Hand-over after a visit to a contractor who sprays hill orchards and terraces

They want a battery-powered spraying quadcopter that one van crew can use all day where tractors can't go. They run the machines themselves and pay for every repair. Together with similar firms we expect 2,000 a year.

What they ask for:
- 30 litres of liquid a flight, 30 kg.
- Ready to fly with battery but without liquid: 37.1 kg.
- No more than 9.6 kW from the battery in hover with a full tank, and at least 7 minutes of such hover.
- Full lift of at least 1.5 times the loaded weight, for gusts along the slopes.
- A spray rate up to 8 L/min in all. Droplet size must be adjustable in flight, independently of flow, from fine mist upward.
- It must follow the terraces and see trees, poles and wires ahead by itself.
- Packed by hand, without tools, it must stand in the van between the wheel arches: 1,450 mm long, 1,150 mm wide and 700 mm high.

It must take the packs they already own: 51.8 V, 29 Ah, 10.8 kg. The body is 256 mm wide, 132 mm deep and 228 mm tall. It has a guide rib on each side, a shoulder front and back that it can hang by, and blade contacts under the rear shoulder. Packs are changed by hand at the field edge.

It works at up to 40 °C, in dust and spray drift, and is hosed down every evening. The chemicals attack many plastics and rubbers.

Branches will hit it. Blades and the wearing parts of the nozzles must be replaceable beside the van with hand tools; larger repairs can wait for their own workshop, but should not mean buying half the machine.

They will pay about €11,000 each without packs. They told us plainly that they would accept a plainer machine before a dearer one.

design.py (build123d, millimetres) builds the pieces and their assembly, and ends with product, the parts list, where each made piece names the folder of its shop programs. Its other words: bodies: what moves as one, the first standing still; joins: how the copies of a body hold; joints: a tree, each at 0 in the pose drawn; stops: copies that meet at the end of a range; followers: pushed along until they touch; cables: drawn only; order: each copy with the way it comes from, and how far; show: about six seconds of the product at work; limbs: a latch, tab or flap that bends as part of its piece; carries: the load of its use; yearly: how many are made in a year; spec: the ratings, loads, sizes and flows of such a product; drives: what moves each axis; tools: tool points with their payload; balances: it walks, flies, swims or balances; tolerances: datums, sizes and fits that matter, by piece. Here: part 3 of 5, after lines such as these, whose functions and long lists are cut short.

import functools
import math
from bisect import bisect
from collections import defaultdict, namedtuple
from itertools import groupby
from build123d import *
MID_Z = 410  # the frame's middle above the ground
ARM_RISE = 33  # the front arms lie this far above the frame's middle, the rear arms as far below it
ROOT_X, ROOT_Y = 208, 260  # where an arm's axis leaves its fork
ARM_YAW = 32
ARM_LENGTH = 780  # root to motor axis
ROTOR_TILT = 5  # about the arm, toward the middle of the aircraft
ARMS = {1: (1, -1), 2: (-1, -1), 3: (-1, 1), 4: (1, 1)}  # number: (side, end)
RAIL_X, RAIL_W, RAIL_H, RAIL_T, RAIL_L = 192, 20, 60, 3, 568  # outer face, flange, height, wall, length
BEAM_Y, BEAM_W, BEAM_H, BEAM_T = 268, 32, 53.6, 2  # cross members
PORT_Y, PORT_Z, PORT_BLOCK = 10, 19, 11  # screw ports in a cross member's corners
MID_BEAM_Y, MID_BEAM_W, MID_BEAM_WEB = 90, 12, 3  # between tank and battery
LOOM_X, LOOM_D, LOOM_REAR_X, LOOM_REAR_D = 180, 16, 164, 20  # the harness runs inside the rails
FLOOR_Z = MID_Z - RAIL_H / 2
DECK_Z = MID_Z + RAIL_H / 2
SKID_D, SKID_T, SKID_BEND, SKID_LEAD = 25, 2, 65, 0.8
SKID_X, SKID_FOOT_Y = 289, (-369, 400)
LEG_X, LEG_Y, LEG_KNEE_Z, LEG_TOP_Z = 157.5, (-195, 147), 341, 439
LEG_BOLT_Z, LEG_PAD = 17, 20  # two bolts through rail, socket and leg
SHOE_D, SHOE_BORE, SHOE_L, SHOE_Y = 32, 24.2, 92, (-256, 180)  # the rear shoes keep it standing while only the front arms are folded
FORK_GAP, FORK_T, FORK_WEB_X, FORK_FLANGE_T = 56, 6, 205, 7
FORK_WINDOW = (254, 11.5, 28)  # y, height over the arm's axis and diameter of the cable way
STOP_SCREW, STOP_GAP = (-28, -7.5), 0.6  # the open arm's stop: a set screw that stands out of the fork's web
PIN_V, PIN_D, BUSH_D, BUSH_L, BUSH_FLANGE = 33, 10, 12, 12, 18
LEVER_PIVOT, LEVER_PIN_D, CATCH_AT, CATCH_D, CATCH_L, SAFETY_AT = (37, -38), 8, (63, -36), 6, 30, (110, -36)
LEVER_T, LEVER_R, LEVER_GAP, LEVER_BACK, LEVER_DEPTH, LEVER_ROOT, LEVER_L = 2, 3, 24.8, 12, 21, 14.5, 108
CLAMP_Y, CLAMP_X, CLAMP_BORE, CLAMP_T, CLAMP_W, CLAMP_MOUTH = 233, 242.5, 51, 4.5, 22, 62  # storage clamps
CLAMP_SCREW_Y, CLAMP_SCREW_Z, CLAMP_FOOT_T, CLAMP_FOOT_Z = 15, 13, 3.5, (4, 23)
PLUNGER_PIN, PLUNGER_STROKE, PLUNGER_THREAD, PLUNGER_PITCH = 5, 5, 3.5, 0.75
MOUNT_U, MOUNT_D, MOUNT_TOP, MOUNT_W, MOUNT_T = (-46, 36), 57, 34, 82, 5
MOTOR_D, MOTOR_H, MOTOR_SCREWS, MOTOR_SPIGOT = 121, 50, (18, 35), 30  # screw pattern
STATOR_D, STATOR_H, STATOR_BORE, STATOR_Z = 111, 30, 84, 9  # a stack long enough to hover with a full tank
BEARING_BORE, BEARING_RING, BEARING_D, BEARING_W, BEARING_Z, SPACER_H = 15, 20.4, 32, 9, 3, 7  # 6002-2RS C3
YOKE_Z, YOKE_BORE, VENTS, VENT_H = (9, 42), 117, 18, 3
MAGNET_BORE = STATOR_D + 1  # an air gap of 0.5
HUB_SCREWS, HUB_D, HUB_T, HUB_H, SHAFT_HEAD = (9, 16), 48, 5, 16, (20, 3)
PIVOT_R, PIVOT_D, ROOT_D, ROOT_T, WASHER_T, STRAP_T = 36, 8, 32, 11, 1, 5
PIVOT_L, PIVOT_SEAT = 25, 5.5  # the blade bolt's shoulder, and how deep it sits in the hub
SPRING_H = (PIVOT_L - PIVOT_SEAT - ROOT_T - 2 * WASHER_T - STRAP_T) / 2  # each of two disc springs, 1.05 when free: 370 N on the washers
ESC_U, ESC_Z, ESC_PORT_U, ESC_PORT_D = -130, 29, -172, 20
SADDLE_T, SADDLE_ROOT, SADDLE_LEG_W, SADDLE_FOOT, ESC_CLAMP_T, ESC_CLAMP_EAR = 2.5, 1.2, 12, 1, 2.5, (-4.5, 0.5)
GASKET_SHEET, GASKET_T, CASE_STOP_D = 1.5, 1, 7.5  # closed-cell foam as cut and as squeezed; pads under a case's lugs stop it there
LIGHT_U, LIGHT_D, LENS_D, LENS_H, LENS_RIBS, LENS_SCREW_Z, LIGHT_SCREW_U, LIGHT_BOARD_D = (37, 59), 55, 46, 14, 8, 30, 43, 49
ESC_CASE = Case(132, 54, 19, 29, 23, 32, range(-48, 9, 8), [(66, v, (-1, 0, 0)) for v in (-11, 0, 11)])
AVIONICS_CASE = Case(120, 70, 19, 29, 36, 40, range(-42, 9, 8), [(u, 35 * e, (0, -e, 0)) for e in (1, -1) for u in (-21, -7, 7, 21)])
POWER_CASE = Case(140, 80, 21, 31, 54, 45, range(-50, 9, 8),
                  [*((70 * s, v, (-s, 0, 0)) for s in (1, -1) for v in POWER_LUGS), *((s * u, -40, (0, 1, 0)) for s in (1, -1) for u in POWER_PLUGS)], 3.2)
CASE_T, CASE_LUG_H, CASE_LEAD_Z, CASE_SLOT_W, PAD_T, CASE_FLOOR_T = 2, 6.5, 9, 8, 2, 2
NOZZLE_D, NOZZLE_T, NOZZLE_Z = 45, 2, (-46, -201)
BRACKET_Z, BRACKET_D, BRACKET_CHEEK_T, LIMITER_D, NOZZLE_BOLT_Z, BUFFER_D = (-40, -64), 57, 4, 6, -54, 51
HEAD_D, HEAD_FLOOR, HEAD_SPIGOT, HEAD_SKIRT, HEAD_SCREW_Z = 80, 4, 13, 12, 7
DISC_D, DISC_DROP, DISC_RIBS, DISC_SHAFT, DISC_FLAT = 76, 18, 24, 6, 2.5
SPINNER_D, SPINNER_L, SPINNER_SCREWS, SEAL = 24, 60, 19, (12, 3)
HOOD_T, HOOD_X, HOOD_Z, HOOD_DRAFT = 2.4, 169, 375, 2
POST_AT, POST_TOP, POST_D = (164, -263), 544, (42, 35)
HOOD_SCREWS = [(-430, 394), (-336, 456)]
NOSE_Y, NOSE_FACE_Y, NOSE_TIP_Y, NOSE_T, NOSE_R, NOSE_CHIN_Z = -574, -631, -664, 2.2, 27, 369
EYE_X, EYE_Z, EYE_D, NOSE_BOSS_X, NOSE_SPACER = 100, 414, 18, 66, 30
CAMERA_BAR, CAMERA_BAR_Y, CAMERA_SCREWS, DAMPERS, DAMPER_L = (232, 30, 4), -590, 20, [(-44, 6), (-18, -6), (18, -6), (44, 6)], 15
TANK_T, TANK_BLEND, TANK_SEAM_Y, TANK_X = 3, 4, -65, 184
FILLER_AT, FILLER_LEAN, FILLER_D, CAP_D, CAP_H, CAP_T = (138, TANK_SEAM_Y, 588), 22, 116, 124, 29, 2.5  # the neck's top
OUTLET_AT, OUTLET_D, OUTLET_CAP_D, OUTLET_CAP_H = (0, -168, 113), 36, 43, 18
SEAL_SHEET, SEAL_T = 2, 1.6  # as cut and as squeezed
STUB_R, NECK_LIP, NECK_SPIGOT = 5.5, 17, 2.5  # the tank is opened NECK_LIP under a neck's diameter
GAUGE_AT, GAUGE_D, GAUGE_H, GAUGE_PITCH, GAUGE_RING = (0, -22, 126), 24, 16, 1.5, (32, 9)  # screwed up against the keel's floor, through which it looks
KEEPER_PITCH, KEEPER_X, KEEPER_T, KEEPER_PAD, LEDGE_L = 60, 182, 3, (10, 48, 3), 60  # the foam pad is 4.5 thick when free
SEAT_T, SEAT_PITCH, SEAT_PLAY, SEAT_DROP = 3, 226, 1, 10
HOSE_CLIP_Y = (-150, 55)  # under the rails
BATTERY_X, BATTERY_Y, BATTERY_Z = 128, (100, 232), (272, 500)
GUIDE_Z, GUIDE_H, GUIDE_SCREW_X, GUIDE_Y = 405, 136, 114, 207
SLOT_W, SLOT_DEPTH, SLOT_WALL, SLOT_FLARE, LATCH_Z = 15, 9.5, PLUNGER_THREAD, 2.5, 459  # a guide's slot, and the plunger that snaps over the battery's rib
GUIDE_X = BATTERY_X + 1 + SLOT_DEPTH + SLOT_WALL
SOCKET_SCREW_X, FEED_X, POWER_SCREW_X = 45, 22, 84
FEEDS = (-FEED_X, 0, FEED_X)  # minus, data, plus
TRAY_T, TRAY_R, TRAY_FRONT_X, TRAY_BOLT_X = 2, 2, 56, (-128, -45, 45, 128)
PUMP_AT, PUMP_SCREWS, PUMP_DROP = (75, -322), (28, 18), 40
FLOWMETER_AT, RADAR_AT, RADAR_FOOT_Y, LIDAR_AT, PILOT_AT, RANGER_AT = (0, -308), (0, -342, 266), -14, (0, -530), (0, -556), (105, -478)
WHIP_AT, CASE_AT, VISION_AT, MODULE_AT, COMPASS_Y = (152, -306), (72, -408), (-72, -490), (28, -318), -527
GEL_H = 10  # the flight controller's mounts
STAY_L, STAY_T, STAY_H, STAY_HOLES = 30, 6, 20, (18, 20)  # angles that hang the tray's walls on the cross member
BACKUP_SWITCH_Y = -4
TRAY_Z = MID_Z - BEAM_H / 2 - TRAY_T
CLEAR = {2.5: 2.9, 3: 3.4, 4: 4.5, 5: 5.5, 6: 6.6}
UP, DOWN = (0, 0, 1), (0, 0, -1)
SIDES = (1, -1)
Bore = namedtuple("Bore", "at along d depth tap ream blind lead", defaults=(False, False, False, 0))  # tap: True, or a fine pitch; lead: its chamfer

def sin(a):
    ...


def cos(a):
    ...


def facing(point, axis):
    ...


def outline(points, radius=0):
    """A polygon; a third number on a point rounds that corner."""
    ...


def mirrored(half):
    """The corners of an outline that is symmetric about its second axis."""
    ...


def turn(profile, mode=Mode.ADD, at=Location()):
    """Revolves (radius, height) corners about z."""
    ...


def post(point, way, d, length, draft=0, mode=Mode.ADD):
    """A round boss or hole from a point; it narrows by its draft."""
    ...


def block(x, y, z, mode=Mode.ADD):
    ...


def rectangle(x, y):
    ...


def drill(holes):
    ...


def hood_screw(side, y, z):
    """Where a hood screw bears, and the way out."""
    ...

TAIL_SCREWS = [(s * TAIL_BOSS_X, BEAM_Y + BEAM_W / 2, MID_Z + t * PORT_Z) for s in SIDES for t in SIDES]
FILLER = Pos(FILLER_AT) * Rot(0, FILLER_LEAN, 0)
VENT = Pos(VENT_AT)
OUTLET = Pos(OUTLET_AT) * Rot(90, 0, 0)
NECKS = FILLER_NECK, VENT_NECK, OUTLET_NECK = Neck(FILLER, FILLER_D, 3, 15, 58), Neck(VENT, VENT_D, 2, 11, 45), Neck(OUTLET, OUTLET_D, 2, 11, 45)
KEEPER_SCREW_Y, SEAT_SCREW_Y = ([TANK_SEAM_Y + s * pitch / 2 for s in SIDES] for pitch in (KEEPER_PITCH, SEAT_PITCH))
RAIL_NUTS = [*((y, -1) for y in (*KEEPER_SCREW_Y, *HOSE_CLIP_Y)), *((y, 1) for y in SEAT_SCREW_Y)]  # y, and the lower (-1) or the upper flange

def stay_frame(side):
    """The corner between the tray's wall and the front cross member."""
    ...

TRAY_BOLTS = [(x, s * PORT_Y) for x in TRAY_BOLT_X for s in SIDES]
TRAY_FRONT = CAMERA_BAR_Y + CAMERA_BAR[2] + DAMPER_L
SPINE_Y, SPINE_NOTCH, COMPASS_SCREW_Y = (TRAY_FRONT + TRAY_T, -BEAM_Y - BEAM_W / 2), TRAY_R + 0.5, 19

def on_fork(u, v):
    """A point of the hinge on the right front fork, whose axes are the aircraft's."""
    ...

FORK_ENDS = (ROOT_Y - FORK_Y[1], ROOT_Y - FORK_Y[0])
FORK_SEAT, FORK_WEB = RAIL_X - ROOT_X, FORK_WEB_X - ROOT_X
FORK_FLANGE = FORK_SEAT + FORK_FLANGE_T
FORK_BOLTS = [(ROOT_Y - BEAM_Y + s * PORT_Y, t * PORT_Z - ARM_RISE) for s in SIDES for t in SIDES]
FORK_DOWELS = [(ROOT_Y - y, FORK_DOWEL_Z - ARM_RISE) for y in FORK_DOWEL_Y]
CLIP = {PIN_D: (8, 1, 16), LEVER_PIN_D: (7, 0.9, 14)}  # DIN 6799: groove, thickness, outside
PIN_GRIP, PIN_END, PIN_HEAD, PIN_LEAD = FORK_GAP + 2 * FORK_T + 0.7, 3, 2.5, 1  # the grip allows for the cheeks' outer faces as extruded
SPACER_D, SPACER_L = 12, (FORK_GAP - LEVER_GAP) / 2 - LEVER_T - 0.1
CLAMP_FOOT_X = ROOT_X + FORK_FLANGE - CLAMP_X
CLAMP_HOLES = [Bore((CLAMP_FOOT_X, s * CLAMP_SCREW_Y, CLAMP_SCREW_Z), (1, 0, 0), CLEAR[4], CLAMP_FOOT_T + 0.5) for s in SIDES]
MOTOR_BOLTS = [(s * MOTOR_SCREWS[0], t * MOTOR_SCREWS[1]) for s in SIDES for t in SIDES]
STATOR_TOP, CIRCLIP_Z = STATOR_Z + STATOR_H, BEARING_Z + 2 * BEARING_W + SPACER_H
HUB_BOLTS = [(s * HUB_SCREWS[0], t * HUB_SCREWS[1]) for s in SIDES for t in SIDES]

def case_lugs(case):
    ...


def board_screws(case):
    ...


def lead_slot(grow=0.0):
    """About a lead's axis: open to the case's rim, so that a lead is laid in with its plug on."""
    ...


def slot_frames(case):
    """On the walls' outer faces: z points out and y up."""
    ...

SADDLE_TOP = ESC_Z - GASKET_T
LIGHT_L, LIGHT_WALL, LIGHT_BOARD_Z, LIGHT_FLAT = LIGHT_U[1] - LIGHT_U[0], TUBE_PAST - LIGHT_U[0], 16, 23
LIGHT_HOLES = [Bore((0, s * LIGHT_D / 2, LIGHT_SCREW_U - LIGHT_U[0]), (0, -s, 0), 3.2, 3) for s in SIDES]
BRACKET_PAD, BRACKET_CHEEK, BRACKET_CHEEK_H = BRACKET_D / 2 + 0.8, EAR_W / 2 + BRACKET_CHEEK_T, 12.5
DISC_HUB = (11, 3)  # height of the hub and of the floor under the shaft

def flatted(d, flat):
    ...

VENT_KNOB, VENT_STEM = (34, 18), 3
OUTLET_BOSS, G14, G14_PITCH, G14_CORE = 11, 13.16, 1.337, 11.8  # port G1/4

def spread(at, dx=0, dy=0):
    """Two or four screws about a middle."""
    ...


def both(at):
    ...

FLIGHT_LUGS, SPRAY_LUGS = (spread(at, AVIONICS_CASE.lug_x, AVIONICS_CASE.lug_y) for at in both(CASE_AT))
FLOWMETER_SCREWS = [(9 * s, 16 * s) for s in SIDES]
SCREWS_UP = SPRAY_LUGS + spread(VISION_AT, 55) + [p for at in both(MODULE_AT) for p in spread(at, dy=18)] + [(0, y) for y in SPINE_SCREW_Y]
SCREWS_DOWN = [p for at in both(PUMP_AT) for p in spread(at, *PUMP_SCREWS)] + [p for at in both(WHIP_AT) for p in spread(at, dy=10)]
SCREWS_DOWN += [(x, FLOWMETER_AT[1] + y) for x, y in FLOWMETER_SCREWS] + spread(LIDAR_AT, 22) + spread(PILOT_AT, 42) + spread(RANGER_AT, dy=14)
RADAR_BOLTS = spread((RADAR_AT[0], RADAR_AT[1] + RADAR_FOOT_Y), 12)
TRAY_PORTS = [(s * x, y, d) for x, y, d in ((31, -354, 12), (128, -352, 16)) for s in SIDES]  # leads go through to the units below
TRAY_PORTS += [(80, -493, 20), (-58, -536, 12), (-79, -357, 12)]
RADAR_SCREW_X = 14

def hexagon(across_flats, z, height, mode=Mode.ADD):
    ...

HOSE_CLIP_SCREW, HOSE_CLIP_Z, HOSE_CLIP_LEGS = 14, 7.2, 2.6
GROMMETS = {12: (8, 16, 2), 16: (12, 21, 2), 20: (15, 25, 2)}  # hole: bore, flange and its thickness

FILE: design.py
def make_grommet(hole, panel):
    bore, flange, lip = GROMMETS[hole]
    with BuildPart() as grommet:
        turn([(bore / 2, lip), (flange / 2, lip, lip / 2), (flange / 2, 0), (hole / 2, 0), (hole / 2, -panel), (hole / 2 + 1.2, -panel), (hole / 2, -panel - lip), (bore / 2, -panel - lip)])
    return grommet.part


def make_slot_grommet(blind=False):
    """Split below its bore; it slides into a case's slot with its lead, on which a skin seals."""
    lip = 1.2
    with BuildPart() as grommet:
        extrude(lead_slot(), CASE_T, dir=DOWN)
        for z in (0, -CASE_T - lip):
            extrude(Pos(0, 0, z) * lead_slot(1), lip, dir=UP)
        if not blind:
            turn([(0, lip), (2.8, lip), (2.8, 0), (1.3, 0), (1.3, -0.5), (2.8, -0.5), (2.8, -CASE_T - lip), (0, -CASE_T - lip)], Mode.SUBTRACT)
    return grommet.part


def make_tube_plug():
    """Two soft ribs bear on the tube's bore."""
    r = SKID_D / 2 - SKID_T
    ribs = [corner for z in (-2, -5) for corner in ((r - 0.6, z), (r + 0.25, z), (r + 0.25, z - 0.6), (r - 0.6, z - 2))]
    with BuildPart() as plug:
        turn([(0, 1), (SKID_D / 2 - 0.6, 1), (SKID_D / 2, 0), (r - 0.6, 0), *ribs, (r - 0.6, -8), (r - 2, -8), (r - 2, -1), (0, -1)])
    return plug.part


ELBOW_Z, ELBOW_REACH, SUCTION_D, DELIVERY_D, HOSE_SOCKET = 14, 26, 12, 8, 12


def make_elbow(hose):
    """A push-in elbow, or the check valve that has its shape. Its body swivels on its stud after that is tight."""
    with BuildPart() as elbow:
        post((0, 0, -7), UP, G14, 7)
        hexagon(17, 0, 5)
        casing((-9, 9), (-9, 9), (5, ELBOW_Z + 9), 4)
        post((0, 0, ELBOW_Z), (0, 1, 0), hose + 5, ELBOW_REACH)
        post((0, 0, -7), UP, 9, ELBOW_Z + 12, mode=Mode.SUBTRACT)
        post((0, 0, ELBOW_Z), (0, 1, 0), 0.7 * hose, ELBOW_REACH, mode=Mode.SUBTRACT)
        post((0, 9, ELBOW_Z), (0, 1, 0), hose, ELBOW_REACH, mode=Mode.SUBTRACT)
    return elbow.part


# ---------------------------------------------------------------- Bought units

THREAD_DEPTH = 9


def tapped(points, way, d=4, depth=THREAD_DEPTH):
    return [Bore(p, way, d, depth) for p in points]


def casing(x, y, z, radius):
    """A box with rounded upright edges."""
    extrude(Pos(0, 0, min(z)) * outline(rectangle(x, y), radius), abs(z[1] - z[0]), dir=UP)


def make_stator():
    with BuildPart() as stator:
        turn(rectangle((45.5, 54), (-4.5, STATOR_H + 4.5)))
        fillet(stator.edges().filter_by(GeomType.CIRCLE), 2)
        turn(rectangle((STATOR_BORE / 2, STATOR_D / 2), (0, STATOR_H)))
        with PolarLocations(53, 36):
            with Locations((0, 0, STATOR_H / 2)):
                Box(14, 1.2, 2 * STATOR_H, mode=Mode.SUBTRACT)
    return stator.part


def make_magnet_ring():
    with BuildPart() as ring:
        turn(rectangle((MAGNET_BORE / 2, YOKE_BORE / 2), (STATOR_Z, STATOR_TOP)))
        with PolarLocations(57, 42):
            Box(5, 1.2, 3 * YOKE_Z[1], mode=Mode.SUBTRACT)
        turn([(YOKE_BORE / 2, YOKE_Z[0]), (MOTOR_D / 2 - 0.8, YOKE_Z[0]), (MOTOR_D / 2, YOKE_Z[0] + 1), (MOTOR_D / 2, YOKE_Z[1]), (YOKE_BORE / 2, YOKE_Z[1])])
    return ring.part


SPINNER_TAPS = tapped([(0, s * SPINNER_SCREWS / 2, 0) for s in SIDES], UP, 2.5, 5)
SPINNER_TIP = DISC_HUB[1] - DISC_DROP
SPINDLE_TAP = tapped([(0, 0, SPINNER_TIP)], UP, 3, 7)


def make_spinner_case():
    with BuildPart() as case:
        turn([(3.05, 0), (SPINNER_D / 2, 0), (SPINNER_D / 2, SPINNER_L), (0, SPINNER_L), (0, SPINNER_L - 2), (3.05, SPINNER_L - 2), (3.05, SPINNER_L - 7), (6.5, SPINNER_L - 7), (6.5, 7), (3.05, 7)])
        drill(SPINNER_TAPS)
    return case.part

def make_spinner_rotor():
    with BuildPart() as rotor:
        turn([(0, DISC_HUB[0] - DISC_DROP), (3, DISC_HUB[0] - DISC_DROP), (3, 7.1), (6, 7.1), (6, SPINNER_L - 7.1), (3, SPINNER_L - 7.1), (3, SPINNER_L - 3), (0, SPINNER_L - 3)])
        extrude(Pos(0, 0, SPINNER_TIP) * flatted(DISC_SHAFT, DISC_FLAT), DISC_HUB[0] - DISC_HUB[1])
        drill(SPINDLE_TAP)
    return rotor.part


def make_strainer():
    """Its rim lies inside the outlet's seal."""
    rim, top = (OUTLET_D - NECK_LIP) / 2 - 0.3, SEAL_T - 0.2
    with BuildPart() as strainer:
        turn([(0, -36), (6.4, -36), (7.2, 0), (rim, 0), (rim, top), (6.5, top), (5.7, -35.3), (0, -35.3)])
        for z in (-18, -24.5, -31):
            for way in ((1, 0, 0), (0, 1, 0)):
                post(Vector(0, 0, z) - Vector(way) * 13, way, 5, 26, mode=Mode.SUBTRACT)
    return strainer.part


def make_level_gauge():
    with BuildPart() as gauge:
        turn([(0, 0), (GAUGE_D / 2, 0), (GAUGE_D / 2, -GAUGE_H, 2), (0, -GAUGE_H)])
    return gauge.part


BEAM_TOP = MID_Z + BEAM_H / 2
SOCKET_Y = (BATTERY_Y[1] + 2, BEAM_Y - BEAM_W / 2)
BLADES = [(x, 12 if x else 5) for x in FEEDS]  # place and half width: the two poles, and the four data contacts between them
RIB_TAPER = 30


def make_battery():
    (front, back), (bottom, top), x = BATTERY_Y, BATTERY_Z, BATTERY_X
    with BuildPart() as battery:
        casing((-x, x), BATTERY_Y, BATTERY_Z, 14)
        chamfer(battery.edges().group_by(Axis.Z)[-1], 8)
        chamfer(battery.edges().group_by(Axis.Z)[0], 6)
        casing((-95, 95), (front - 13, back + 30), (BEAM_TOP, BEAM_TOP + 30), 6)  # rests on the two cross members
        for s in SIDES:
            rib = [(bottom + 6, 2, 1), (bottom + 6 + RIB_TAPER, SLOT_W / 2 - 0.5, SLOT_DEPTH + 0.5), (LATCH_Z - PLUNGER_PIN / 2 - 0.5, SLOT_W / 2 - 0.5, SLOT_DEPTH + 0.5)]
            loft([Pos(0, GUIDE_Y, z) * outline(rectangle((s * (x - 1), s * (x + h)), (-w, w))) for z, w, h in rib], ruled=True)  # its point finds the slot and parts the plunger
            for y in (front + 16, back - 16):
                post((s * 102, y, bottom), DOWN, 24, 26, 5)
            for y in range(front + 24, GUIDE_Y - 14, 16):  # cooling flutes
                block((s * (x - 2), s * x), (y, y + 7), (bottom + 18, top - 44), Mode.SUBTRACT)
        for at, half in BLADES:
            block((at - half, at + half), (back + 9, back + 12), (BEAM_TOP - 18, BEAM_TOP))
        middle = (front + back) / 2
        extrude(Plane.XZ.offset(-middle) * outline(mirrored([(76, top - 2), (68, top + 34, 10)])), 11, both=True)
        extrude(Plane.XZ.offset(-middle) * outline(mirrored([(60, top), (56, top + 22, 5)])), 11, both=True, mode=Mode.SUBTRACT)
        post((0, back - 26, top), UP, 16, 2)  # the switch, with pre-charge
    return battery.part


def make_battery_socket():
    with BuildPart() as socket:
        block((-38, 38), SOCKET_Y, (FLOOR_Z + 4, BEAM_TOP - 0.3))
        block((-52, 52), (SOCKET_Y[1] - 4, SOCKET_Y[1]), (FLOOR_Z + 4, BEAM_TOP - 0.3))
        for at, half in BLADES:
            block((at - half - 0.8, at + half + 0.8), (BATTERY_Y[1] + 9, BATTERY_Y[1] + 12), (BEAM_TOP - 19, BEAM_TOP), Mode.SUBTRACT)
        drill([Bore((s * SOCKET_SCREW_X, SOCKET_Y[1], MID_Z + t * PORT_Z), (0, -1, 0), CLEAR[4], 4) for s in SIDES for t in SIDES])
    return socket.part


def under(points):
    return tapped([(x, y, 0) for x, y in points], DOWN)


def over(points):
    return tapped([(x, y, 0) for x, y in points], UP)


PUMP_TAPS, PUMP_PORT = under(spread((0, 0), *PUMP_SCREWS)), (45, 12)
FLOWMETER_TAPS, LIDAR_TAPS, PILOT_TAPS = under(FLOWMETER_SCREWS), under(spread((0, 0), 22)), under(spread((0, 0), 42))
RANGER_TAPS, WHIP_TAPS = under(spread((0, 0), dy=14)), under(spread((0, 0), dy=10))
VISION_TAPS, MODULE_TAPS = over(spread((0, 0), 55)), over(spread((0, 0), dy=18))
RADAR_TAPS = tapped([(s * RADAR_SCREW_X, 0, 0) for s in SIDES], (0, -1, 0))
CAMERA_TAPS = tapped([(0, 0, t * CAMERA_SCREWS / 2) for t in SIDES], (0, -1, 0), 3, 6)
PORT_DROP = PUMP_AT[1] + PUMP_PORT[1] - FLOWMETER_AT[1]


def pump_outlet(side):
    return Pos(side * PUMP_PORT[0], PUMP_PORT[1], -PUMP_DROP) * Rot(0, 90 * side, 0)


def make_pump_body(side):
    """Its head is turned so that the push-in inlet faces the flowmeter, and the G1/4 outlet the rail."""
    z = -PUMP_DROP
    with BuildPart() as pump:
        extrude(Plane.XZ.offset(-30) * outline(rectangle((-33, 33), (z - 28, z + 30)), 12), 56)
        for s in SIDES:
            block((s * 22.5, s * 33), (-25, 25), (-24, 0))
            for t in SIDES:
                post((s * 20, 30, z + t * 17), (0, 1, 0), 7, 3)
        post((-PUMP_PORT[0], PUMP_PORT[1], z), (1, 0, 0), SUCTION_D + 6, 2 * PUMP_PORT[0])
        post((0, -26, z), (0, -1, 0), 54, 18)
        post((0, -44, z), (0, -1, 0), 42, 30)  # stator
        post((-PUMP_PORT[0], PUMP_PORT[1], z), (1, 0, 0), 8, 2 * PUMP_PORT[0], mode=Mode.SUBTRACT)
        for s, d in ((side, G14), (-side, SUCTION_D)):
            post((s * PUMP_PORT[0], PUMP_PORT[1], z), (-s, 0, 0), d, HOSE_SOCKET, mode=Mode.SUBTRACT)
        post((0, -74, z), (0, 1, 0), 8.1, 60, mode=Mode.SUBTRACT)
        drill(PUMP_TAPS)
    return pump.part


def make_pump_rotor():
    with BuildPart() as rotor:
        turn([(0, 15), (4, 15), (4, 74.1), (21.5, 74.1), (21.5, 45), (26, 45), (26, 82, 4), (0, 82)])
    return rotor.part


FLOWMETER_INLET, FLOWMETER_OUTLET = (36, -50), 20


def make_flowmeter():
    with BuildPart() as meter:
        casing((-13, 13), (-24, 24), (-64, 0), 5)
        for at, way, length in [((0, *FLOWMETER_INLET), (0, -1, 0), FLOWMETER_INLET[0] - PORT_DROP),
                                *(((s * FLOWMETER_OUTLET, PORT_DROP, -PUMP_DROP), (-s, 0, 0), FLOWMETER_OUTLET) for s in SIDES)]:
            post(at, way, SUCTION_D + 6, HOSE_SOCKET)
            post(at, way, SUCTION_D, HOSE_SOCKET, mode=Mode.SUBTRACT)
            post(at, way, 8, length, mode=Mode.SUBTRACT)
        post((0, PORT_DROP, FLOWMETER_INLET[1] - 4), UP, 9, 18, mode=Mode.SUBTRACT)
        drill(FLOWMETER_TAPS)
    return meter.part


LIDAR_H = (46, 83)


def make_lidar_base():
    with BuildPart() as lidar:
        casing((-32, 32), (-32, 32), (-LIDAR_H[0], 0), 14)
        chamfer(lidar.edges().group_by(Axis.Z)[0], 6)
        turn([(0, -LIDAR_H[0]), (6.05, -LIDAR_H[0]), (6.05, -34), (10.1, -34), (10.1, -23.9), (0, -23.9)], Mode.SUBTRACT)
        drill(LIDAR_TAPS)
    return lidar.part


def make_lidar_head():
    with BuildPart() as head:
        turn([(0, -24), (10, -24), (10, -33.95), (6, -33.95), (6, -LIDAR_H[0] - 0.5), (21, -LIDAR_H[0] - 0.5), (21, -LIDAR_H[1], 3), (0, -LIDAR_H[1])])
        block((-12, 12), (-22, -17), (-74, -60), Mode.SUBTRACT)  # window
    return head.part


def make_pilot_camera():
    with BuildPart() as camera:
        extrude(Plane.YZ * outline([(-12, -15), (-12, -50), (-44, -50), (-70, -32), (-70, -15)], 4), 36, both=True)
        for s in SIDES:
            block((s * 35, s * 49), (-7, 7), (-26, 0))
            block((s * 35, s * 41), (-30, 0), (-30, -16))
        for x in range(-30, 31, 10):
            block((x - 1.5, x + 1.5), (-42, -16), (-50, -47), Mode.SUBTRACT)
        post((0, -55, -39), (0, -sin(35), -cos(35)), 16, 6)
        drill(PILOT_TAPS)
    return camera.part


def make_ranger():
    with BuildPart() as ranger:
        casing((-12, 12), (-21, 21), (-12, 0), 6)
        turn([(0, -12), (11, -12), (11, -26), (9, -26), (7, -22), (0, -22)])
        drill(RANGER_TAPS)
    return ranger.part


def make_radar():
    with BuildPart() as radar:
        extrude(Plane.XZ * outline(rectangle((-52, 52), (-19, 19)), 9), 22)
        fillet(radar.edges().group_by(Axis.Y)[0], 4)
        drill(RADAR_TAPS)
    return radar.part


def make_whips(side):
    with BuildPart() as whips:
        casing((-7, 7), (-18, 18), (-12, 0), 3)
        block(sorted((side * 5, side * 15)), (-6, 66), (-18, -10))
        for y, length in ((0, 142), (61, 160)):
            post((side * 11, y, -14), DOWN, 4.5, 46)
            post((side * 11, y, -14), DOWN, 3.5, length - 14)
        drill(WHIP_TAPS)
    return whips.part


def make_vision_computer():
    with BuildPart() as computer:
        casing((-65, 65), (-25, 25), (0, 34), 5)
        for x in range(-54, 55, 6):
            block((x - 1.8, x + 1.8), (-25, 25), (24, 34), Mode.SUBTRACT)
        drill(VISION_TAPS)
    return computer.part


def make_module(height, switch=False):
    with BuildPart() as module:
        casing((-15, 15), (-27, 27), (0, height), 3)
        if switch:  # pressed from below, through the tray
            post((0, BACKUP_SWITCH_Y, 0), DOWN, 9, TRAY_T + 2)
        drill(MODULE_TAPS)
    return module.part


def make_compass():
    with BuildPart() as compass:
        casing((-12, 12), (-14, 14), (0, 10), 3)
        casing((-5, 5), (-COMPASS_SCREW_Y - 5, COMPASS_SCREW_Y + 5), (0, 2), 4)
        drill([Bore((0, s * COMPASS_SCREW_Y, 0), UP, CLEAR[4], 2) for s in SIDES])
    return compass.part


def make_camera():
    reach = CAMERA_BAR_Y - NOSE_FACE_Y - 3
    with BuildPart() as camera:
        extrude(Plane.XZ * outline(rectangle((-14, 14), (-14, 14)), 3), 12)
        post((0, -12, 0), (0, -1, 0), EYE_D, reach - 12)
        drill(CAMERA_TAPS)
    return camera.part


def make_camera_window():
    with BuildPart() as window:
        turn([(0, 0), (EYE_D / 2 - 0.5, 0), (EYE_D / 2 - 0.5, 1), (4, 2.2), (0, 2.5)])
    return window.part


ANTENNA_STUD = 14


def make_antenna():
    with BuildPart() as antenna:
        turn([(0, -ANTENNA_STUD), (6, -ANTENNA_STUD), (6, 0), (13.5, 0), (13.5, 3), (12, 5), (11.5, 50, 3), (0, 50)])
    return antenna.part


def make_panel_nut():
    with BuildPart() as nut:
        hexagon(14, 0, 2)
        post((0, 0, 0), UP, 12, 2, mode=Mode.SUBTRACT)
    return nut.part


# ---------------------------------------------------------------- Where each copy sits, what it moves with, and when it goes in

PLACES, BODIES = defaultdict(list), defaultdict(list, frame=[])
ORDER, JOINS, JOINTS, STOPS, DRIVES, LIMBS, FOLLOWERS = ([] for _ in range(7))
HERE, FLIP = Location(), Rot(180, 0, 0)
ALONG_X, ALONG_Y, BACK_X, BACK_Y = (1, 0, 0), (0, 1, 0), (-1, 0, 0), (0, -1, 0)


def point(frame, *at):
    return [round(v, 3) for v in (frame * Pos(*at)).position]


def heading(frame, way):
    return [round(v, 6) for v in (frame * Pos(way)).position - frame.position]


def copy(body, piece, place):
    PLACES[piece].append(place)
    BODIES[body].append(name := f"{piece}-{len(PLACES[piece])}")
    return name


def put(steps, copies, frame, way, travel):
    steps.append({"put": copies, "from": heading(frame, way), "travel": travel} if steps else {"put": copies})


def fit(steps, body, piece, *places, way=UP, travel=30):
    """Places copies of a piece and brings them in from `way`, in the piece's own coordinates."""
    names = [copy(body, piece, place) for place in places]
    for _, alike in groupby(zip(names, places), lambda pair: heading(pair[1], way)):
        copies, frames = zip(*alike)
        put(steps, list(copies), frames[0], way, travel)
    return names if len(names) > 1 else names[0]


def screws(steps, body, piece, frame, points, out, travel=0):
    """Screws or nuts that bear at these points and come from `out`. Every screw in a tapped hole gets medium threadlocker."""
    length = float(piece.partition("x")[2] or 10)
    return fit(steps, body, piece, *[frame * facing(p, out) for p in points], travel=travel or length + 1)


def build_in(steps, name, aside, frame, way, travel):
    """Brings in what has been built aside."""
    steps.append({"group": name, "steps": aside})
    put(steps, ["@" + name], frame, way, travel)


def joint(name, on, frame, axis=UP, kind="hinge", **words):
    JOINTS.append({"name": name, "type": kind, "on": on, "moves": name, "at": point(frame, 0, 0, 0), "axis": heading(frame, axis), **words})


def drive(name, by, rated, peak, rpm):
    DRIVES.append({"joint": name, "by": by, "rated": rated, "peak": peak, "speed": 6 * rpm})


def level(points, z):
    return [(x, y, z) for x, y in points]


def half_turn(side):
    return Rot(0, 0, 90 - 90 * side)


def sided(name, side):
    return f"{name} {'right' if side > 0 else 'left'}"


def hand_of(n):
    return -ARMS[n][0] * ARMS[n][1]


def fork_frame(n):
    side, end = ARMS[n]
    return Pos(side * ROOT_X, end * ROOT_Y, MID_Z - end * ARM_RISE) * (FLIP if end > 0 else HERE)


def arm_frame(n):
    side, end = ARMS[n]
    return Pos(fork_frame(n).position) * Rot(0, 0, end * (90 - side * (90 - ARM_YAW)))


def hinge_frame(n):
    return arm_frame(n) * (HERE if hand_of(n) > 0 else FLIP)


def tip_frame(n):
    return arm_frame(n) * Pos(ARM_LENGTH, 0, 0) * Rot(-hand_of(n) * ROTOR_TILT, 0, 0)


def grommets(steps, body, hole, *places):
    fit(steps, body, f"Grommet {hole}", *places, travel=8)


LOOM_BUSH_L, WINDOW_BUSH_L, BUSH_PRESS = 22, 20, 0.08


def build_bushed(steps, piece, place, sides, way):
    """A piece that the harness passes, with its bushes."""
    aside = []
    holder = fit(aside, "frame", piece, place)
    for side in sides:
        JOINS.append([fit(aside, "frame", "Loom bush", facing((side * LOOM_X, place.position.Y - LOOM_BUSH_L / 2, MID_Z), ALONG_Y)), holder, "press"])
    build_in(steps, f"bushed {holder.lower()}", aside, place, way, 40)


def build_frame(steps):
    middle = Pos(0, 0, MID_Z)
    fit(steps, "frame", "Front cross member", middle * Pos(0, -BEAM_Y, 0))
    for side in SIDES:
        rail, aside = middle * Pos(side * RAIL_X, 0, 0), []
        name = fit(aside, "frame", sided("Rail", side), rail)
        for nut in fit(aside, "frame", "Clinch nut", *[facing((side * KEEPER_X, y, MID_Z + t * (RAIL_H / 2 - RAIL_T)), (0, 0, -t)) for y, t in RAIL_NUTS], travel=11):
            JOINS.append([nut, name, "press"])
        build_in(steps, sided("rail", side), aside, HERE, (side, 0, 0), 40)
        if side > 0:
            fit(steps, "frame", "Rear cross member", middle * Pos(0, BEAM_Y, 0), way=BACK_X)
            build_bushed(steps, "Middle cross member", middle * Pos(0, MID_BEAM_Y, 0), SIDES, BACK_X)
        screws(steps, "frame", "Screw M6x16", rail, [(0, MID_BEAM_Y, t * PORT_Z) for t in SIDES], (side, 0, 0))
    for n, (side, _) in ARMS.items():
        fork, out, aside = fork_frame(n), (side, 0, 0), []
        name = fit(aside, "frame", sided("Fork", side), fork)
        JOINS.extend([dowel, name, "press"] for dowel in screws(aside, "frame", "Fork dowel", fork, [(side * FORK_WEB, *at) for at in FORK_DOWELS], (-side, 0, 0), 16))
        build_in(steps, f"fork {n}", aside, fork, out, 30)
        window = (side * (FORK_WEB - WINDOW_BUSH_L), ROOT_Y - FORK_WINDOW[0], FORK_WINDOW[1])
        JOINS.append([screws(steps, "frame", "Window bush", fork, [window], out, 90), name, "press"])
        screws(steps, "frame", "Stop screw", fork, [(side * (FORK_WEB + STOP_GAP), *STOP_SCREW)], out, 14)
        screws(steps, "frame", "Screw M6x25", fork, [(side * FORK_FLANGE, y, z) for y, z in FORK_BOLTS], out)
        clamp = fork * Pos(side * (CLAMP_X - ROOT_X), ROOT_Y - CLAMP_Y, -2 * ARM_RISE) * half_turn(side)
        fit(steps, "frame", "Storage clamp", clamp, way=ALONG_X)
        screws(steps, "frame", "Button screw M4x10", clamp, [(CLAMP_FOOT_X + CLAMP_FOOT_T, *hole.at[1:]) for hole in CLAMP_HOLES], ALONG_X)
    for side in SIDES:
        for y in LEG_Y:
            build_bushed(steps, "Leg socket", Pos(side * LEG_X, y, MID_Z) * half_turn(side), [side], BACK_X)
        aside = []
        skid = fit(aside, "frame", sided("Skid", side), HERE)
        for y in SHOE_Y:
            shoe = copy("frame", "Skid shoe", facing((side * SKID_X, y, SHOE_D / 2), ALONG_Y))
            aside.append({"put": [shoe], "along": skid})
            JOINS.append([shoe, skid, "press"])
        build_in(steps, sided("skid", side), aside, HERE, DOWN, 80)
        JOINS.extend([plug, skid, "press"] for plug in fit(steps, "frame", "Tube plug", *[Pos(side * LEG_X, y, LEG_TOP_Z) for y in LEG_Y]))
        screws(steps, "frame", "Screw M5x55", middle, [(side * RAIL_X, y, t * LEG_BOLT_Z) for y in LEG_Y for t in SIDES], (side, 0, 0))
        clips = [(side * KEEPER_X, y) for y in HOSE_CLIP_Y]
        fit(steps, "frame", "Hose clip", *[Pos(*at, FLOOR_Z) * half_turn(side) * FLIP * Pos(-HOSE_CLIP_SCREW, 0) for at in clips], travel=10)
        screws(steps, "frame", "Button screw M4x8", HERE, level(clips, FLOOR_Z - HOSE_CLIP_LEGS), DOWN)
        fit(steps, "frame", "Tank seat", Pos(0, TANK_SEAM_Y, DECK_Z + SEAT_T) * half_turn(side) * FLIP, way=DOWN)
        screws(steps, "frame", "Button screw M4x10", HERE, [(side * KEEPER_X, y, DECK_Z + SEAT_T) for y in SEAT_SCREW_Y], UP)


def corners_at(x, y):
    """Four screws on the face of the rear cross member."""
    return [(a, y, z) for a, z in spread((0, MID_Z), x, PORT_Z)]


def build_case(steps, body, kind, case, board, frame, name, blind=None):
    """A finned case with its board, which hangs under the roof on a thermal pad. Its leads are plugged or screwed on before it is set down."""
    aside, seat = [], case.ceiling - PAD_T
    JOINS.append([fit(aside, body, f"{kind} case", frame), fit(aside, body, f"{kind} pad", frame * Pos(0, 0, seat), way=DOWN), "glue"])
    fit(aside, body, board, frame * Pos(0, 0, seat) * FLIP)
    screws(aside, body, "Screw M3x8", frame, level(board_screws(case), seat - case.board), DOWN)
    for k, slot in enumerate(slot_frames(case)):
        fit(aside, body, "Blind grommet" if k == blind else "Slot grommet", frame * slot.location, way=BACK_Y, travel=16)
    fit(steps, body, f"{kind} gasket", frame * Pos(0, 0, -GASKET_T))
    build_in(steps, name, aside, frame, UP, 30)


POWER_FLOOR = Pos(0, BEAM_Y + BEAM_W / 2, MID_Z) * Rot(-90, 0, 0)
POWER_AT = POWER_FLOOR * Pos(0, 0, CASE_FLOOR_T + GASKET_T)


def build_supply(steps):
    face, back = BEAM_Y - BEAM_W / 2, BEAM_Y + BEAM_W / 2
    grommets(steps, "frame", LOOM_REAR_D, *[facing((side * LOOM_REAR_X, y, MID_Z), way) for y, way in ((face, BACK_Y), (back, ALONG_Y)) for side in SIDES])
    for side in SIDES:
        fit(steps, "frame", sided("Battery guide", side), Pos(side * GUIDE_X, GUIDE_Y, GUIDE_Z), way=BACK_Y)
    screws(steps, "frame", "Screw M5x12", HERE, corners_at(GUIDE_SCREW_X, face - 4), BACK_Y)
    fit(steps, "frame", "Power floor", POWER_FLOOR)
    screws(steps, "frame", "Button screw M4x10", HERE, corners_at(POWER_SCREW_X, back + CASE_FLOOR_T), ALONG_Y)
    JOINS.extend([bush, "Rear cross member-1", "press"] for bush in screws(steps, "frame", "Feed bush", HERE, [(x, face, MID_Z) for x in FEEDS], ALONG_Y, 40))
    fit(steps, "frame", "Battery socket", HERE, way=BACK_Y)
    screws(steps, "frame", "Screw M4x12", HERE, corners_at(SOCKET_SCREW_X, face - 4), BACK_Y)
    build_case(steps, "frame", "Power", POWER_CASE, "Power board", POWER_AT, "power case")
    screws(steps, "frame", "Button screw M4x8", POWER_FLOOR, level(case_lugs(POWER_CASE), 0), DOWN)
    fit(steps, "frame", "Tail cover", HERE, way=ALONG_Y, travel=90)
    screws(steps, "frame", "Screw M4x12", Pos(0, 3, 0), TAIL_SCREWS, ALONG_Y)


def build_plunger(steps, name, host, seat):
    pair = [copy(host, "Plunger body", seat), copy(name, "Plunger pin", seat)]
    put(steps, pair, seat, UP, 12)
    joint(name, host, seat, kind="slide", range=[0, PLUNGER_STROKE], holds_by=pair)


def build_battery(steps):
    fit(steps, "battery", "Battery", HERE, travel=260)
    latches = {sided("battery latch", side): PLUNGER_STROKE for side in SIDES}
    joint("battery", "frame", Pos(0, GUIDE_Y, GUIDE_Z), kind="slide", range=[0, 240], comes_out=True, after=latches, holds_by="hand")
    for side, name in zip(SIDES, latches):
        build_plunger(steps, name, "frame", facing((side * GUIDE_X, GUIDE_Y, LATCH_Z), (side, 0, 0)))


TRAY = Pos(0, 0, TRAY_Z)
RADIO_H, BACKUP_H = 20, 26


def build_nose(steps):
    bar, aside = Pos(0, CAMERA_BAR_Y, EYE_Z), []
    back = CAMERA_BAR[2]
    fit(aside, "frame", "Camera bar", bar)
    for side in SIDES:
        eye = bar * Pos(side * EYE_X, 0, 0)
        window = facing((side * EYE_X, NOSE_FACE_Y + 3, EYE_Z), BACK_Y)
        put(aside, [copy("frame", "Camera", eye), copy("frame", "Camera window", window)], eye, BACK_Y, 20)
        screws(aside, "frame", "Screw M3x8", eye, [(0, back, t * CAMERA_SCREWS / 2) for t in SIDES], ALONG_Y)
    screws(aside, "frame", "Damper", bar, [(x, back, z) for x, z in DAMPERS], ALONG_Y)
    fit(aside, "frame", "Nose spacer", *[bar * facing((side * NOSE_BOSS_X, 0, 0), BACK_Y) for side in SIDES])
    fit(aside, "frame", "Nose", HERE, way=BACK_Y, travel=70)
    screws(aside, "frame", "Tapping screw 4.2x45", bar, [(side * NOSE_BOSS_X, back, 0) for side in SIDES], ALONG_Y)
    build_in(steps, "nose", aside, HERE, BACK_Y, 30)
    screws(steps, "frame", "Button screw M4x6", Pos(0, TRAY_FRONT + TRAY_T, EYE_Z), [(x, 0, z) for x, z in DAMPERS], ALONG_Y)


def build_flight_controller(steps, floor):
    """It rides on gel at 20 Hz, under the 30 Hz of the slowest rotor. The mounts' studs close its case."""
    aside = []
    plate = fit(aside, "frame", "Flight floor", floor)
    JOINS.append([fit(aside, "frame", "Vent membrane", floor * Pos(0, 0, CASE_FLOOR_T)), plate, "glue"])
    build_case(aside, "frame", "Avionics", AVIONICS_CASE, "Flight controller board", floor * Pos(0, 0, CASE_FLOOR_T + GASKET_T), "flight controller")
    fit(aside, "frame", "Gel mount", *[floor * Pos(*at, -GEL_H) for at in case_lugs(AVIONICS_CASE)], way=DOWN, travel=12)
    build_in(steps, "mounted flight controller", aside, floor, UP, 30)


def build_tray(steps):
    aside, top = [], TRAY * Pos(0, 0, TRAY_T)
    tray = fit(aside, "frame", "Tray", TRAY)
    for side in SIDES:
        for seat, out in (hood_screw(side, *at) for at in HOOD_SCREWS):
            JOINS.append([fit(aside, "frame", "Clinch nut", facing(seat - out * (HOOD_T + TRAY_T), -out)), tray, "press"])
    for x, y, hole in TRAY_PORTS:
        grommets(aside, "frame", hole, top * Pos(x, y))
    fit(aside, "frame", "Spine", Pos(0, 0, MID_Z))
    screws(aside, "frame", "Button screw M4x12", HERE, [(0, TRAY_FRONT, MID_Z + t * PORT_Z) for t in SIDES], BACK_Y)
    build_nose(aside)
    build_flight_controller(aside, top * Pos(*CASE_AT, GEL_H))
    screws(aside, "frame", "Button screw M4x6", TRAY, level(FLIGHT_LUGS, 0), DOWN)
    build_case(aside, "frame", "Avionics", AVIONICS_CASE, "Spray driver board", top * Pos(*both(CASE_AT)[1], GASKET_T), "spray driver", blind=7)
    for piece, at in (("Vision computer", VISION_AT), *zip(("Backup battery", "Radio"), both(MODULE_AT))):
        fit(aside, "frame", piece, top * Pos(at))
    screws(aside, "frame", "Button screw M4x8", TRAY, level(SCREWS_UP, 0), DOWN)
    fit(aside, "frame", "Compass", Pos(0, COMPASS_Y, BEAM_TOP))
    screws(aside, "frame", "Button screw M4x8", HERE, level(spread((0, COMPASS_Y), dy=COMPASS_SCREW_Y), BEAM_TOP + 2), UP)
    radar, bolts = Pos(RADAR_AT) * Pos(0, TRAY_R, 0), level(RADAR_BOLTS, 0)
    fit(aside, "frame", "Radar bracket", TRAY * Pos(RADAR_AT[:2]) * Rot(0, 180, 0))
    screws(aside, "frame", "Button screw M4x12", top, bolts, UP)
    screws(aside, "frame", "Lock nut M4", TRAY * Pos(0, 0, -TRAY_T), bolts, DOWN)
    for piece, at in (("Flowmeter", FLOWMETER_AT), ("Pilot camera", PILOT_AT), ("Ranger", RANGER_AT), *zip(("Whips right", "Whips left"), both(WHIP_AT))):
        fit(aside, "frame", piece, TRAY * Pos(at), way=DOWN)
    for side, at in zip(SIDES, both(PUMP_AT)):
        name, shaft = sided("pump", side), TRAY * Pos(*at, -PUMP_DROP) * Rot(90, 0, 0)
        put(aside, pump := [copy("frame", sided("Pump", side), TRAY * Pos(at)), copy(name, "Pump rotor", shaft)], HERE, DOWN, 70)
        fit(aside, "frame", "Check valve", TRAY * Pos(at) * pump_outlet(side), travel=9)
        joint(name, "frame", shaft * Pos(0, 0, 50))
        drive(name, pump, 0.3, 0.6, 3600)
    put(aside, lidar := [copy("frame", "Lidar", TRAY * Pos(LIDAR_AT)), copy("lidar", "Lidar head", TRAY * Pos(LIDAR_AT))], HERE, DOWN, 60)
    joint("lidar", "frame", TRAY * Pos(*LIDAR_AT, -40))
    drive("lidar", lidar, 0.01, 0.02, 600)
    screws(aside, "frame", "Button screw M4x8", top, level(SCREWS_DOWN, 0), UP)
    fit(aside, "frame", "Radar", radar, way=BACK_Y)
    screws(aside, "frame", "Button screw M4x8", radar, [(side * RADAR_SCREW_X, TRAY_T, 0) for side in SIDES], ALONG_Y)
    build_in(steps, "tray", aside, HERE, DOWN, 100)
    screws(steps, "frame", "Screw M5x12", TRAY * Pos(0, -BEAM_Y, 0), level(TRAY_BOLTS, 0), DOWN)
    screws(steps, "frame", "Screw M5x45", HERE, [(0, BEAM_W / 2 - BEAM_Y, MID_Z + t * PORT_Z) for t in SIDES], ALONG_Y)
    for stay in map(stay_frame, SIDES):
        fit(steps, "frame", "Tray stay", stay, way=(-1, -1, 0), travel=10)
        screws(steps, "frame", "Screw M5x16", stay, [(-STAY_HOLES[0], -STAY_T, 0)], BACK_Y)
        screws(steps, "frame", "Screw M5x16", stay, [(-STAY_T, -STAY_HOLES[1], 0)], BACK_X)
        screws(steps, "frame", "Lock nut M5", stay, [(TRAY_T, -STAY_HOLES[1], 0)], ALONG_X, 9)


FILLER_TURNS = 9


def build_tank(steps):
    aside = []
    tank = fit(aside, "frame", "Tank", HERE)
    JOINS.extend([fit(aside, "frame", f"{word} neck", neck.at), tank, "weld"] for word, neck in zip(("Filler", "Vent", "Outlet"), NECKS))
    JOINS.append([fit(aside, "frame", "Gauge ring", Pos(GAUGE_AT), way=DOWN), tank, "weld"])
    fit(aside, "frame", "Level gauge", Pos(GAUGE_AT), way=DOWN)
    fit(aside, "frame", "Strainer", OUTLET, travel=40)
    for word, body, neck in (("Outlet", "frame", OUTLET), ("Vent", "frame", VENT), ("Filler", "filler cap", FILLER)):
        lined = []
        cap = fit(lined, body, f"{word} cap", neck)
        JOINS.append([cap, fit(lined, body, f"{word} seal", neck * Pos(0, 0, SEAL_T - SEAL_SHEET), way=DOWN), "press"])
        if word == "Vent":
            JOINS.append([fit(lined, body, "Vent valve", neck * Pos(0, 0, VENT_KNOB[1] - CAP_T), way=DOWN, travel=40), cap, "press"])
        build_in(aside, f"lined {word.lower()} cap", lined, neck, UP, 30)
    fit(aside, "frame", "Elbow", OUTLET * Pos(0, 0, OUTLET_BOSS))
    joint("filler cap", "frame", FILLER, kind="screw", pitch=FILLER_NECK.pitch, range=[0, 360 * FILLER_TURNS], comes_out=True)
    build_in(steps, "tank", aside, HERE, UP, 500)
    for side in SIDES:
        keeper, padded = Pos(side * KEEPER_X, TANK_SEAM_Y, FLOOR_Z - KEEPER_T) * half_turn(side), []
        JOINS.append([fit(padded, "frame", "Tank keeper", keeper), fit(padded, "frame", "Keeper pad", keeper, way=DOWN), "glue"])
        build_in(steps, sided("keeper", side), padded, keeper, ALONG_X, 40)
        screws(steps, "frame", "Button screw M4x10", keeper, level(spread((0, 0), dy=KEEPER_PITCH / 2), 0), DOWN)


ANTENNA = Pos(-POST_AT[0], POST_AT[1], POST_TOP)


def build_hood(steps):
    aside = []
    fit(aside, "frame", "Hood", HERE)
    fit(aside, "frame", "Antenna", ANTENNA)
    fit(aside, "frame", "Antenna nut", ANTENNA * Pos(0, 0, -HOOD_T) * FLIP, travel=15)
    build_in(steps, "hood", aside, HERE, UP, 220)
    fit(steps, "frame", "Button screw M4x8", *[facing(*hood_screw(side, *at)) for side in SIDES for at in HOOD_SCREWS], travel=9)


BLADE_FOLD, BLADE_STOW, ROTOR_STOW = (-145.2, 133.8), (-75, 105), {-1: 160, 1: 170}
BLADE_Z = MOTOR_H + HUB_H + WASHER_T + ROOT_T / 2

def build_motor(steps, n, motor, turning):
    arm, rotor, aside, bell_steps = f"arm {n}", f"rotor {n}", [], []
    base = fit(aside, arm, "Motor base", motor)
    bell = fit(bell_steps, rotor, "Motor bell", turning)
    shaft = fit(bell_steps, rotor, "Motor shaft", turning, travel=50)
    magnets = fit(bell_steps, rotor, "Magnet ring", turning, way=DOWN)
    for z in (BEARING_Z, BEARING_Z + BEARING_W + SPACER_H):
        outer, inner = copy(arm, "Bearing outer ring", motor * Pos(0, 0, z)), copy(rotor, "Bearing inner ring", motor * Pos(0, 0, z))
        put(aside, [outer, inner], motor, UP, 35)
        JOINS.extend([[outer, base, "press"], [inner, shaft, "press"]])
        for body, piece in ((arm, "Bearing spacer"), (rotor, "Shaft spacer")) if z == BEARING_Z else ((arm, "Circlip"),):
            fit(aside, body, piece, motor * Pos(0, 0, z + BEARING_W))
    stator = fit(aside, arm, "Stator", motor * Pos(0, 0, STATOR_Z))
    build_in(aside, f"bell {n}", bell_steps, motor, UP, 45)
    fit(aside, rotor, "Shaft washer", motor * Pos(0, 0, BEARING_Z) * FLIP)
    screws(aside, rotor, "Screw M6x12", motor, [(0, 0, BEARING_Z - SHAFT_WASHER[2])], DOWN)
    JOINS.extend([[stator, base, "glue"], [magnets, bell, "glue"], [shaft, bell, "press"]])
    build_in(steps, f"motor {n}", aside, motor, UP, 20)
    screws(steps, arm, "Screw M4x12", motor, level(MOTOR_BOLTS, -MOUNT_T), DOWN)
    joint(rotor, arm, motor * Pos(0, 0, STATOR_Z))
    # 79 rpm/V at 53.6 V; 75 A lasting and 110 A peak in the phases. Its controller limits the current, caps the speed at 3200 rpm, and reports the current and the winding's heat
    drive(rotor, [stator, magnets], 9, 13.3, 4230)


def build_rotor(steps, n, turning):
    rotor, pivots = f"rotor {n}", [turning * half_turn(s) * Pos(PIVOT_R, 0, BLADE_Z) for s in SIDES]
    fit(steps, rotor, "Rotor hub", turning * Pos(0, 0, MOTOR_H))
    screws(steps, rotor, "Button screw M4x12", turning, level(HUB_BOLTS, MOTOR_H + HUB_T), UP)
    for letter, pivot in zip("ab", pivots):
        fit(steps, rotor, "Blade washer", pivot * Pos(0, 0, -ROOT_T / 2 - WASHER_T))
        body, moulded = f"blade {n}{letter}", []
        tang, blade = (fit(moulded, body, piece, pivot) for piece in ("Blade tang", "Blade clockwise" if hand_of(n) > 0 else "Blade anticlockwise"))
        JOINS.append([blade, tang, "overmould"])
        build_in(steps, "moulded " + body, moulded, pivot, UP, 30)
        washer = fit(steps, rotor, "Blade washer", pivot * Pos(0, 0, ROOT_T / 2))
        joint(body, rotor, pivot, (0, 0, hand_of(n)), range=list(BLADE_FOLD), holds_by=[washer, blade])
    pair = [BODIES[f"blade {n}{letter}"][-1] for letter in "ab"]
    STOPS.extend({"joint": f"blade {n}{letter}", "at": at, "between": blades} for letter, blades in zip("ab", (pair, pair[::-1])) for at in BLADE_FOLD)
    fit(steps, rotor, "Blade strap", turning * Pos(0, 0, BLADE_Z + ROOT_T / 2 + WASHER_T))
    for rim, way in ((Pos(0, 0, SPRING_H) * FLIP, DOWN), (Pos(0, 0, SPRING_H), UP)):  # rim to rim
        fit(steps, rotor, "Disc spring", *[pivot * Pos(0, 0, ROOT_T / 2 + WASHER_T + STRAP_T) * rim for pivot in pivots], way=way)
    fit(steps, rotor, "Blade bolt", *[pivot * Pos(0, 0, -ROOT_T / 2 - WASHER_T - PIVOT_SEAT) for pivot in pivots], travel=35)


def build_nozzle(steps, n):
    arm, disc, tip, aside = f"arm {n}", f"disc {n}", tip_frame(n), []
    head = tip * Pos(0, 0, NOZZLE_Z[1])
    name = fit(aside, arm, "Nozzle head", head)
    JOINS.append([fit(aside, arm, "Shaft seal", head * Pos(0, 0, -SEAL[1])), name, "press"])
    put(aside, motor := [copy(arm, "Disc motor", head), copy(disc, "Disc motor rotor", head)], head, UP, 35)
    JOINS.append([fit(aside, arm, "Disc motor cooler", head, travel=50), motor[0], "glue"])
    screws(aside, arm, "Screw M2.5x8", head, level(spread((0, 0), dy=SPINNER_SCREWS / 2), -HEAD_FLOOR), DOWN)
    fit(aside, disc, "Spray disc", head * Pos(0, 0, -DISC_DROP), way=DOWN)
    screws(aside, disc, "Button screw M3x8", head, [(0, 0, -DISC_DROP)], DOWN)
    fit(aside, arm, "Nozzle body", tip, travel=65)
    for s in SIDES:
        screws(aside, arm, "Tapping screw 2.2x9.5", head, [(0, s * NOZZLE_D / 2, HEAD_SCREW_Z)], (0, s, 0))
    fit(aside, arm, "Nozzle buffer", tip)
    build_in(steps, f"nozzle {n}", aside, tip, DOWN, 30)
    screws(steps, arm, "Screw M4x65", tip, [(0, BRACKET_PAD, NOZZLE_BOLT_Z)], ALONG_Y)  # a cross pin: its lock nut is only run up snug
    screws(steps, arm, "Lock nut M4", tip, [(0, -BRACKET_PAD, NOZZLE_BOLT_Z)], BACK_Y)
    joint(disc, arm, head)
    drive(disc, motor, 0.065, 0.15, 15000)  # 15000 rpm up to 1.7 L/min, 5200 at 5 L/min


def build_light(steps, n):
    arm, light = f"arm {n}", tip_frame(n) * Pos(LIGHT_U[0], 0, 0) * Rot(0, 90, 0)
    fit(steps, arm, "Light holder", light)
    for hole in LIGHT_HOLES:
        screws(steps, arm, "Tapping screw 2.9x6.5", light, [hole.at], -Vector(hole.along))
    fit(steps, arm, "Light board", light * Pos(0, 0, LIGHT_BOARD_Z))
    fit(steps, arm, "Light lens", light * Pos(0, 0, LIGHT_L))
    screws(steps, arm, "Tapping screw 2.9x9.5", light, level(spread((0, 0), LENS_SCREW_Z), LIGHT_L + 2), UP)


def build_controller(steps, n):
    arm, seat = f"arm {n}", tip_frame(n) * Pos(ESC_U, 0, 0)
    saddle = fit(steps, arm, "Controller saddle", seat)
    JOINS.append([fit(steps, arm, "Port seal", tip_frame(n) * Pos(ESC_PORT_U, 0, SADDLE_TOP)), saddle, "press"])
    build_case(steps, arm, "Controller", ESC_CASE, "Controller board", seat * Pos(0, 0, ESC_Z), f"controller {n}")
    fit(steps, arm, "Controller clamp", seat, way=DOWN)
    screws(steps, arm, "Screw M4x40", seat, level(case_lugs(ESC_CASE), ESC_CLAMP_EAR[0]), DOWN)


def pin_through(steps, n, d, at):
    """A pin through the fork, with its head on the side that the other arm doesn't pass."""
    head = Pos((hinge_frame(n) * Pos(at)).position) * (FLIP if ARMS[n][1] > 0 else HERE) * Pos(0, 0, FORK_GAP / 2 + FORK_T)
    word = "Hinge" if d == PIN_D else "Lever"
    fit(steps, "frame", f"{word} pin", head, travel=75)
    fit(steps, "frame", f"{word} clip", head * Pos(0, 0, -PIN_GRIP - CLIP[d][1]), way=BACK_X, travel=15)


WEB_END = on_fork(*LEVER_PIVOT)[1] - FORK_ENDS[0]  # the opened lever's back meets the end of the fork's web
LEVER_OPEN = round(180 - ARM_YAW - math.degrees(math.asin(WEB_END / math.hypot(LEVER_ROOT, LEVER_BACK)) + math.atan2(LEVER_BACK, LEVER_ROOT)), 1)
PLUNGER_SHIM = (8, 14, PLUNGER_THREAD - LEVER_T)


def unlocked(n):
    return {f"safety {n}": PLUNGER_STROKE, f"lock {n}": LEVER_OPEN}


def stowed(n, turns=0):
    side, end = ARMS[n]
    return {f"rotor {n}": side * ROTOR_STOW[end] - 360 * turns * hand_of(n), **{f"blade {n}{letter}": angle for letter, angle in zip("ab", BLADE_STOW)}}


def build_lock(steps, n):
    side, end = ARMS[n]
    hinge, lock, safety = hinge_frame(n), f"lock {n}", f"safety {n}"
    pivot = hinge * Pos(LEVER_PIVOT)
    lever = fit(steps, lock, "Lock lever", pivot * Pos(0, -LEVER_BACK, 0) * Rot(-90, 0, 0), way=ALONG_X)
    steps[-1]["turn"] = {"at": point(pivot, 0, 0, 0), "axis": heading(pivot, DOWN), "angle": 45}
    steps[-1]["from"] = heading(pivot, (1, -1, 0))
    fit(steps, "frame", "Lever spacer", *[pivot * Pos(0, 0, t * (FORK_GAP / 2 - 0.05 - SPACER_L / 2) - SPACER_L / 2) for t in SIDES], way=(0.6, -0.8, 0))
    pin_through(steps, n, LEVER_PIN_D, LEVER_PIVOT)
    seat = facing(Vector(point(hinge, *SAFETY_AT)) + Vector(0, 0, end * (LEVER_GAP / 2 + LEVER_T)), (0, 0, end))
    fit(steps, lock, "Plunger shim", seat, travel=5)
    build_plunger(steps, safety, lock, seat * Pos(0, 0, PLUNGER_SHIM[2]))
    joint(lock, "frame", pivot, DOWN, range=[0, LEVER_OPEN], after={safety: PLUNGER_STROKE})
    STOPS.append({"joint": lock, "at": 0, "between": [lever, f"Catch pin-{n}"]})
    STOPS.append({"joint": lock, "at": LEVER_OPEN, "between": [lever, f"{sided('Fork', side)}-{1 + (end > 0)}"]})


CLAMP_ROOT = (-23.9, 14)  # where a storage clamp's fingers leave their struts


def spring_fingers(n, tube):
    """The two fingers of storage clamp n, which the tube parts on its way in."""
    place, (x, z) = PLACES["Storage clamp"][n - 1], CLAMP_ROOT
    for t, letter in zip(SIDES, "ab"):
        name, low, high = f"finger {n}{letter}", *sorted((t * z, t * CLAMP_BORE))
        LIMBS.append({"name": name, "of": f"Storage clamp-{n}", "box": [[x - 4, -CLAMP_W, low], [-x, CLAMP_W, high]],
                      "at": point(place, x, 0, t * z), "axis": heading(place, (0, -t, 0)), "range": [0, 6]})
        FOLLOWERS.append({"joint": name, "between": [name, tube], "toward": -1})
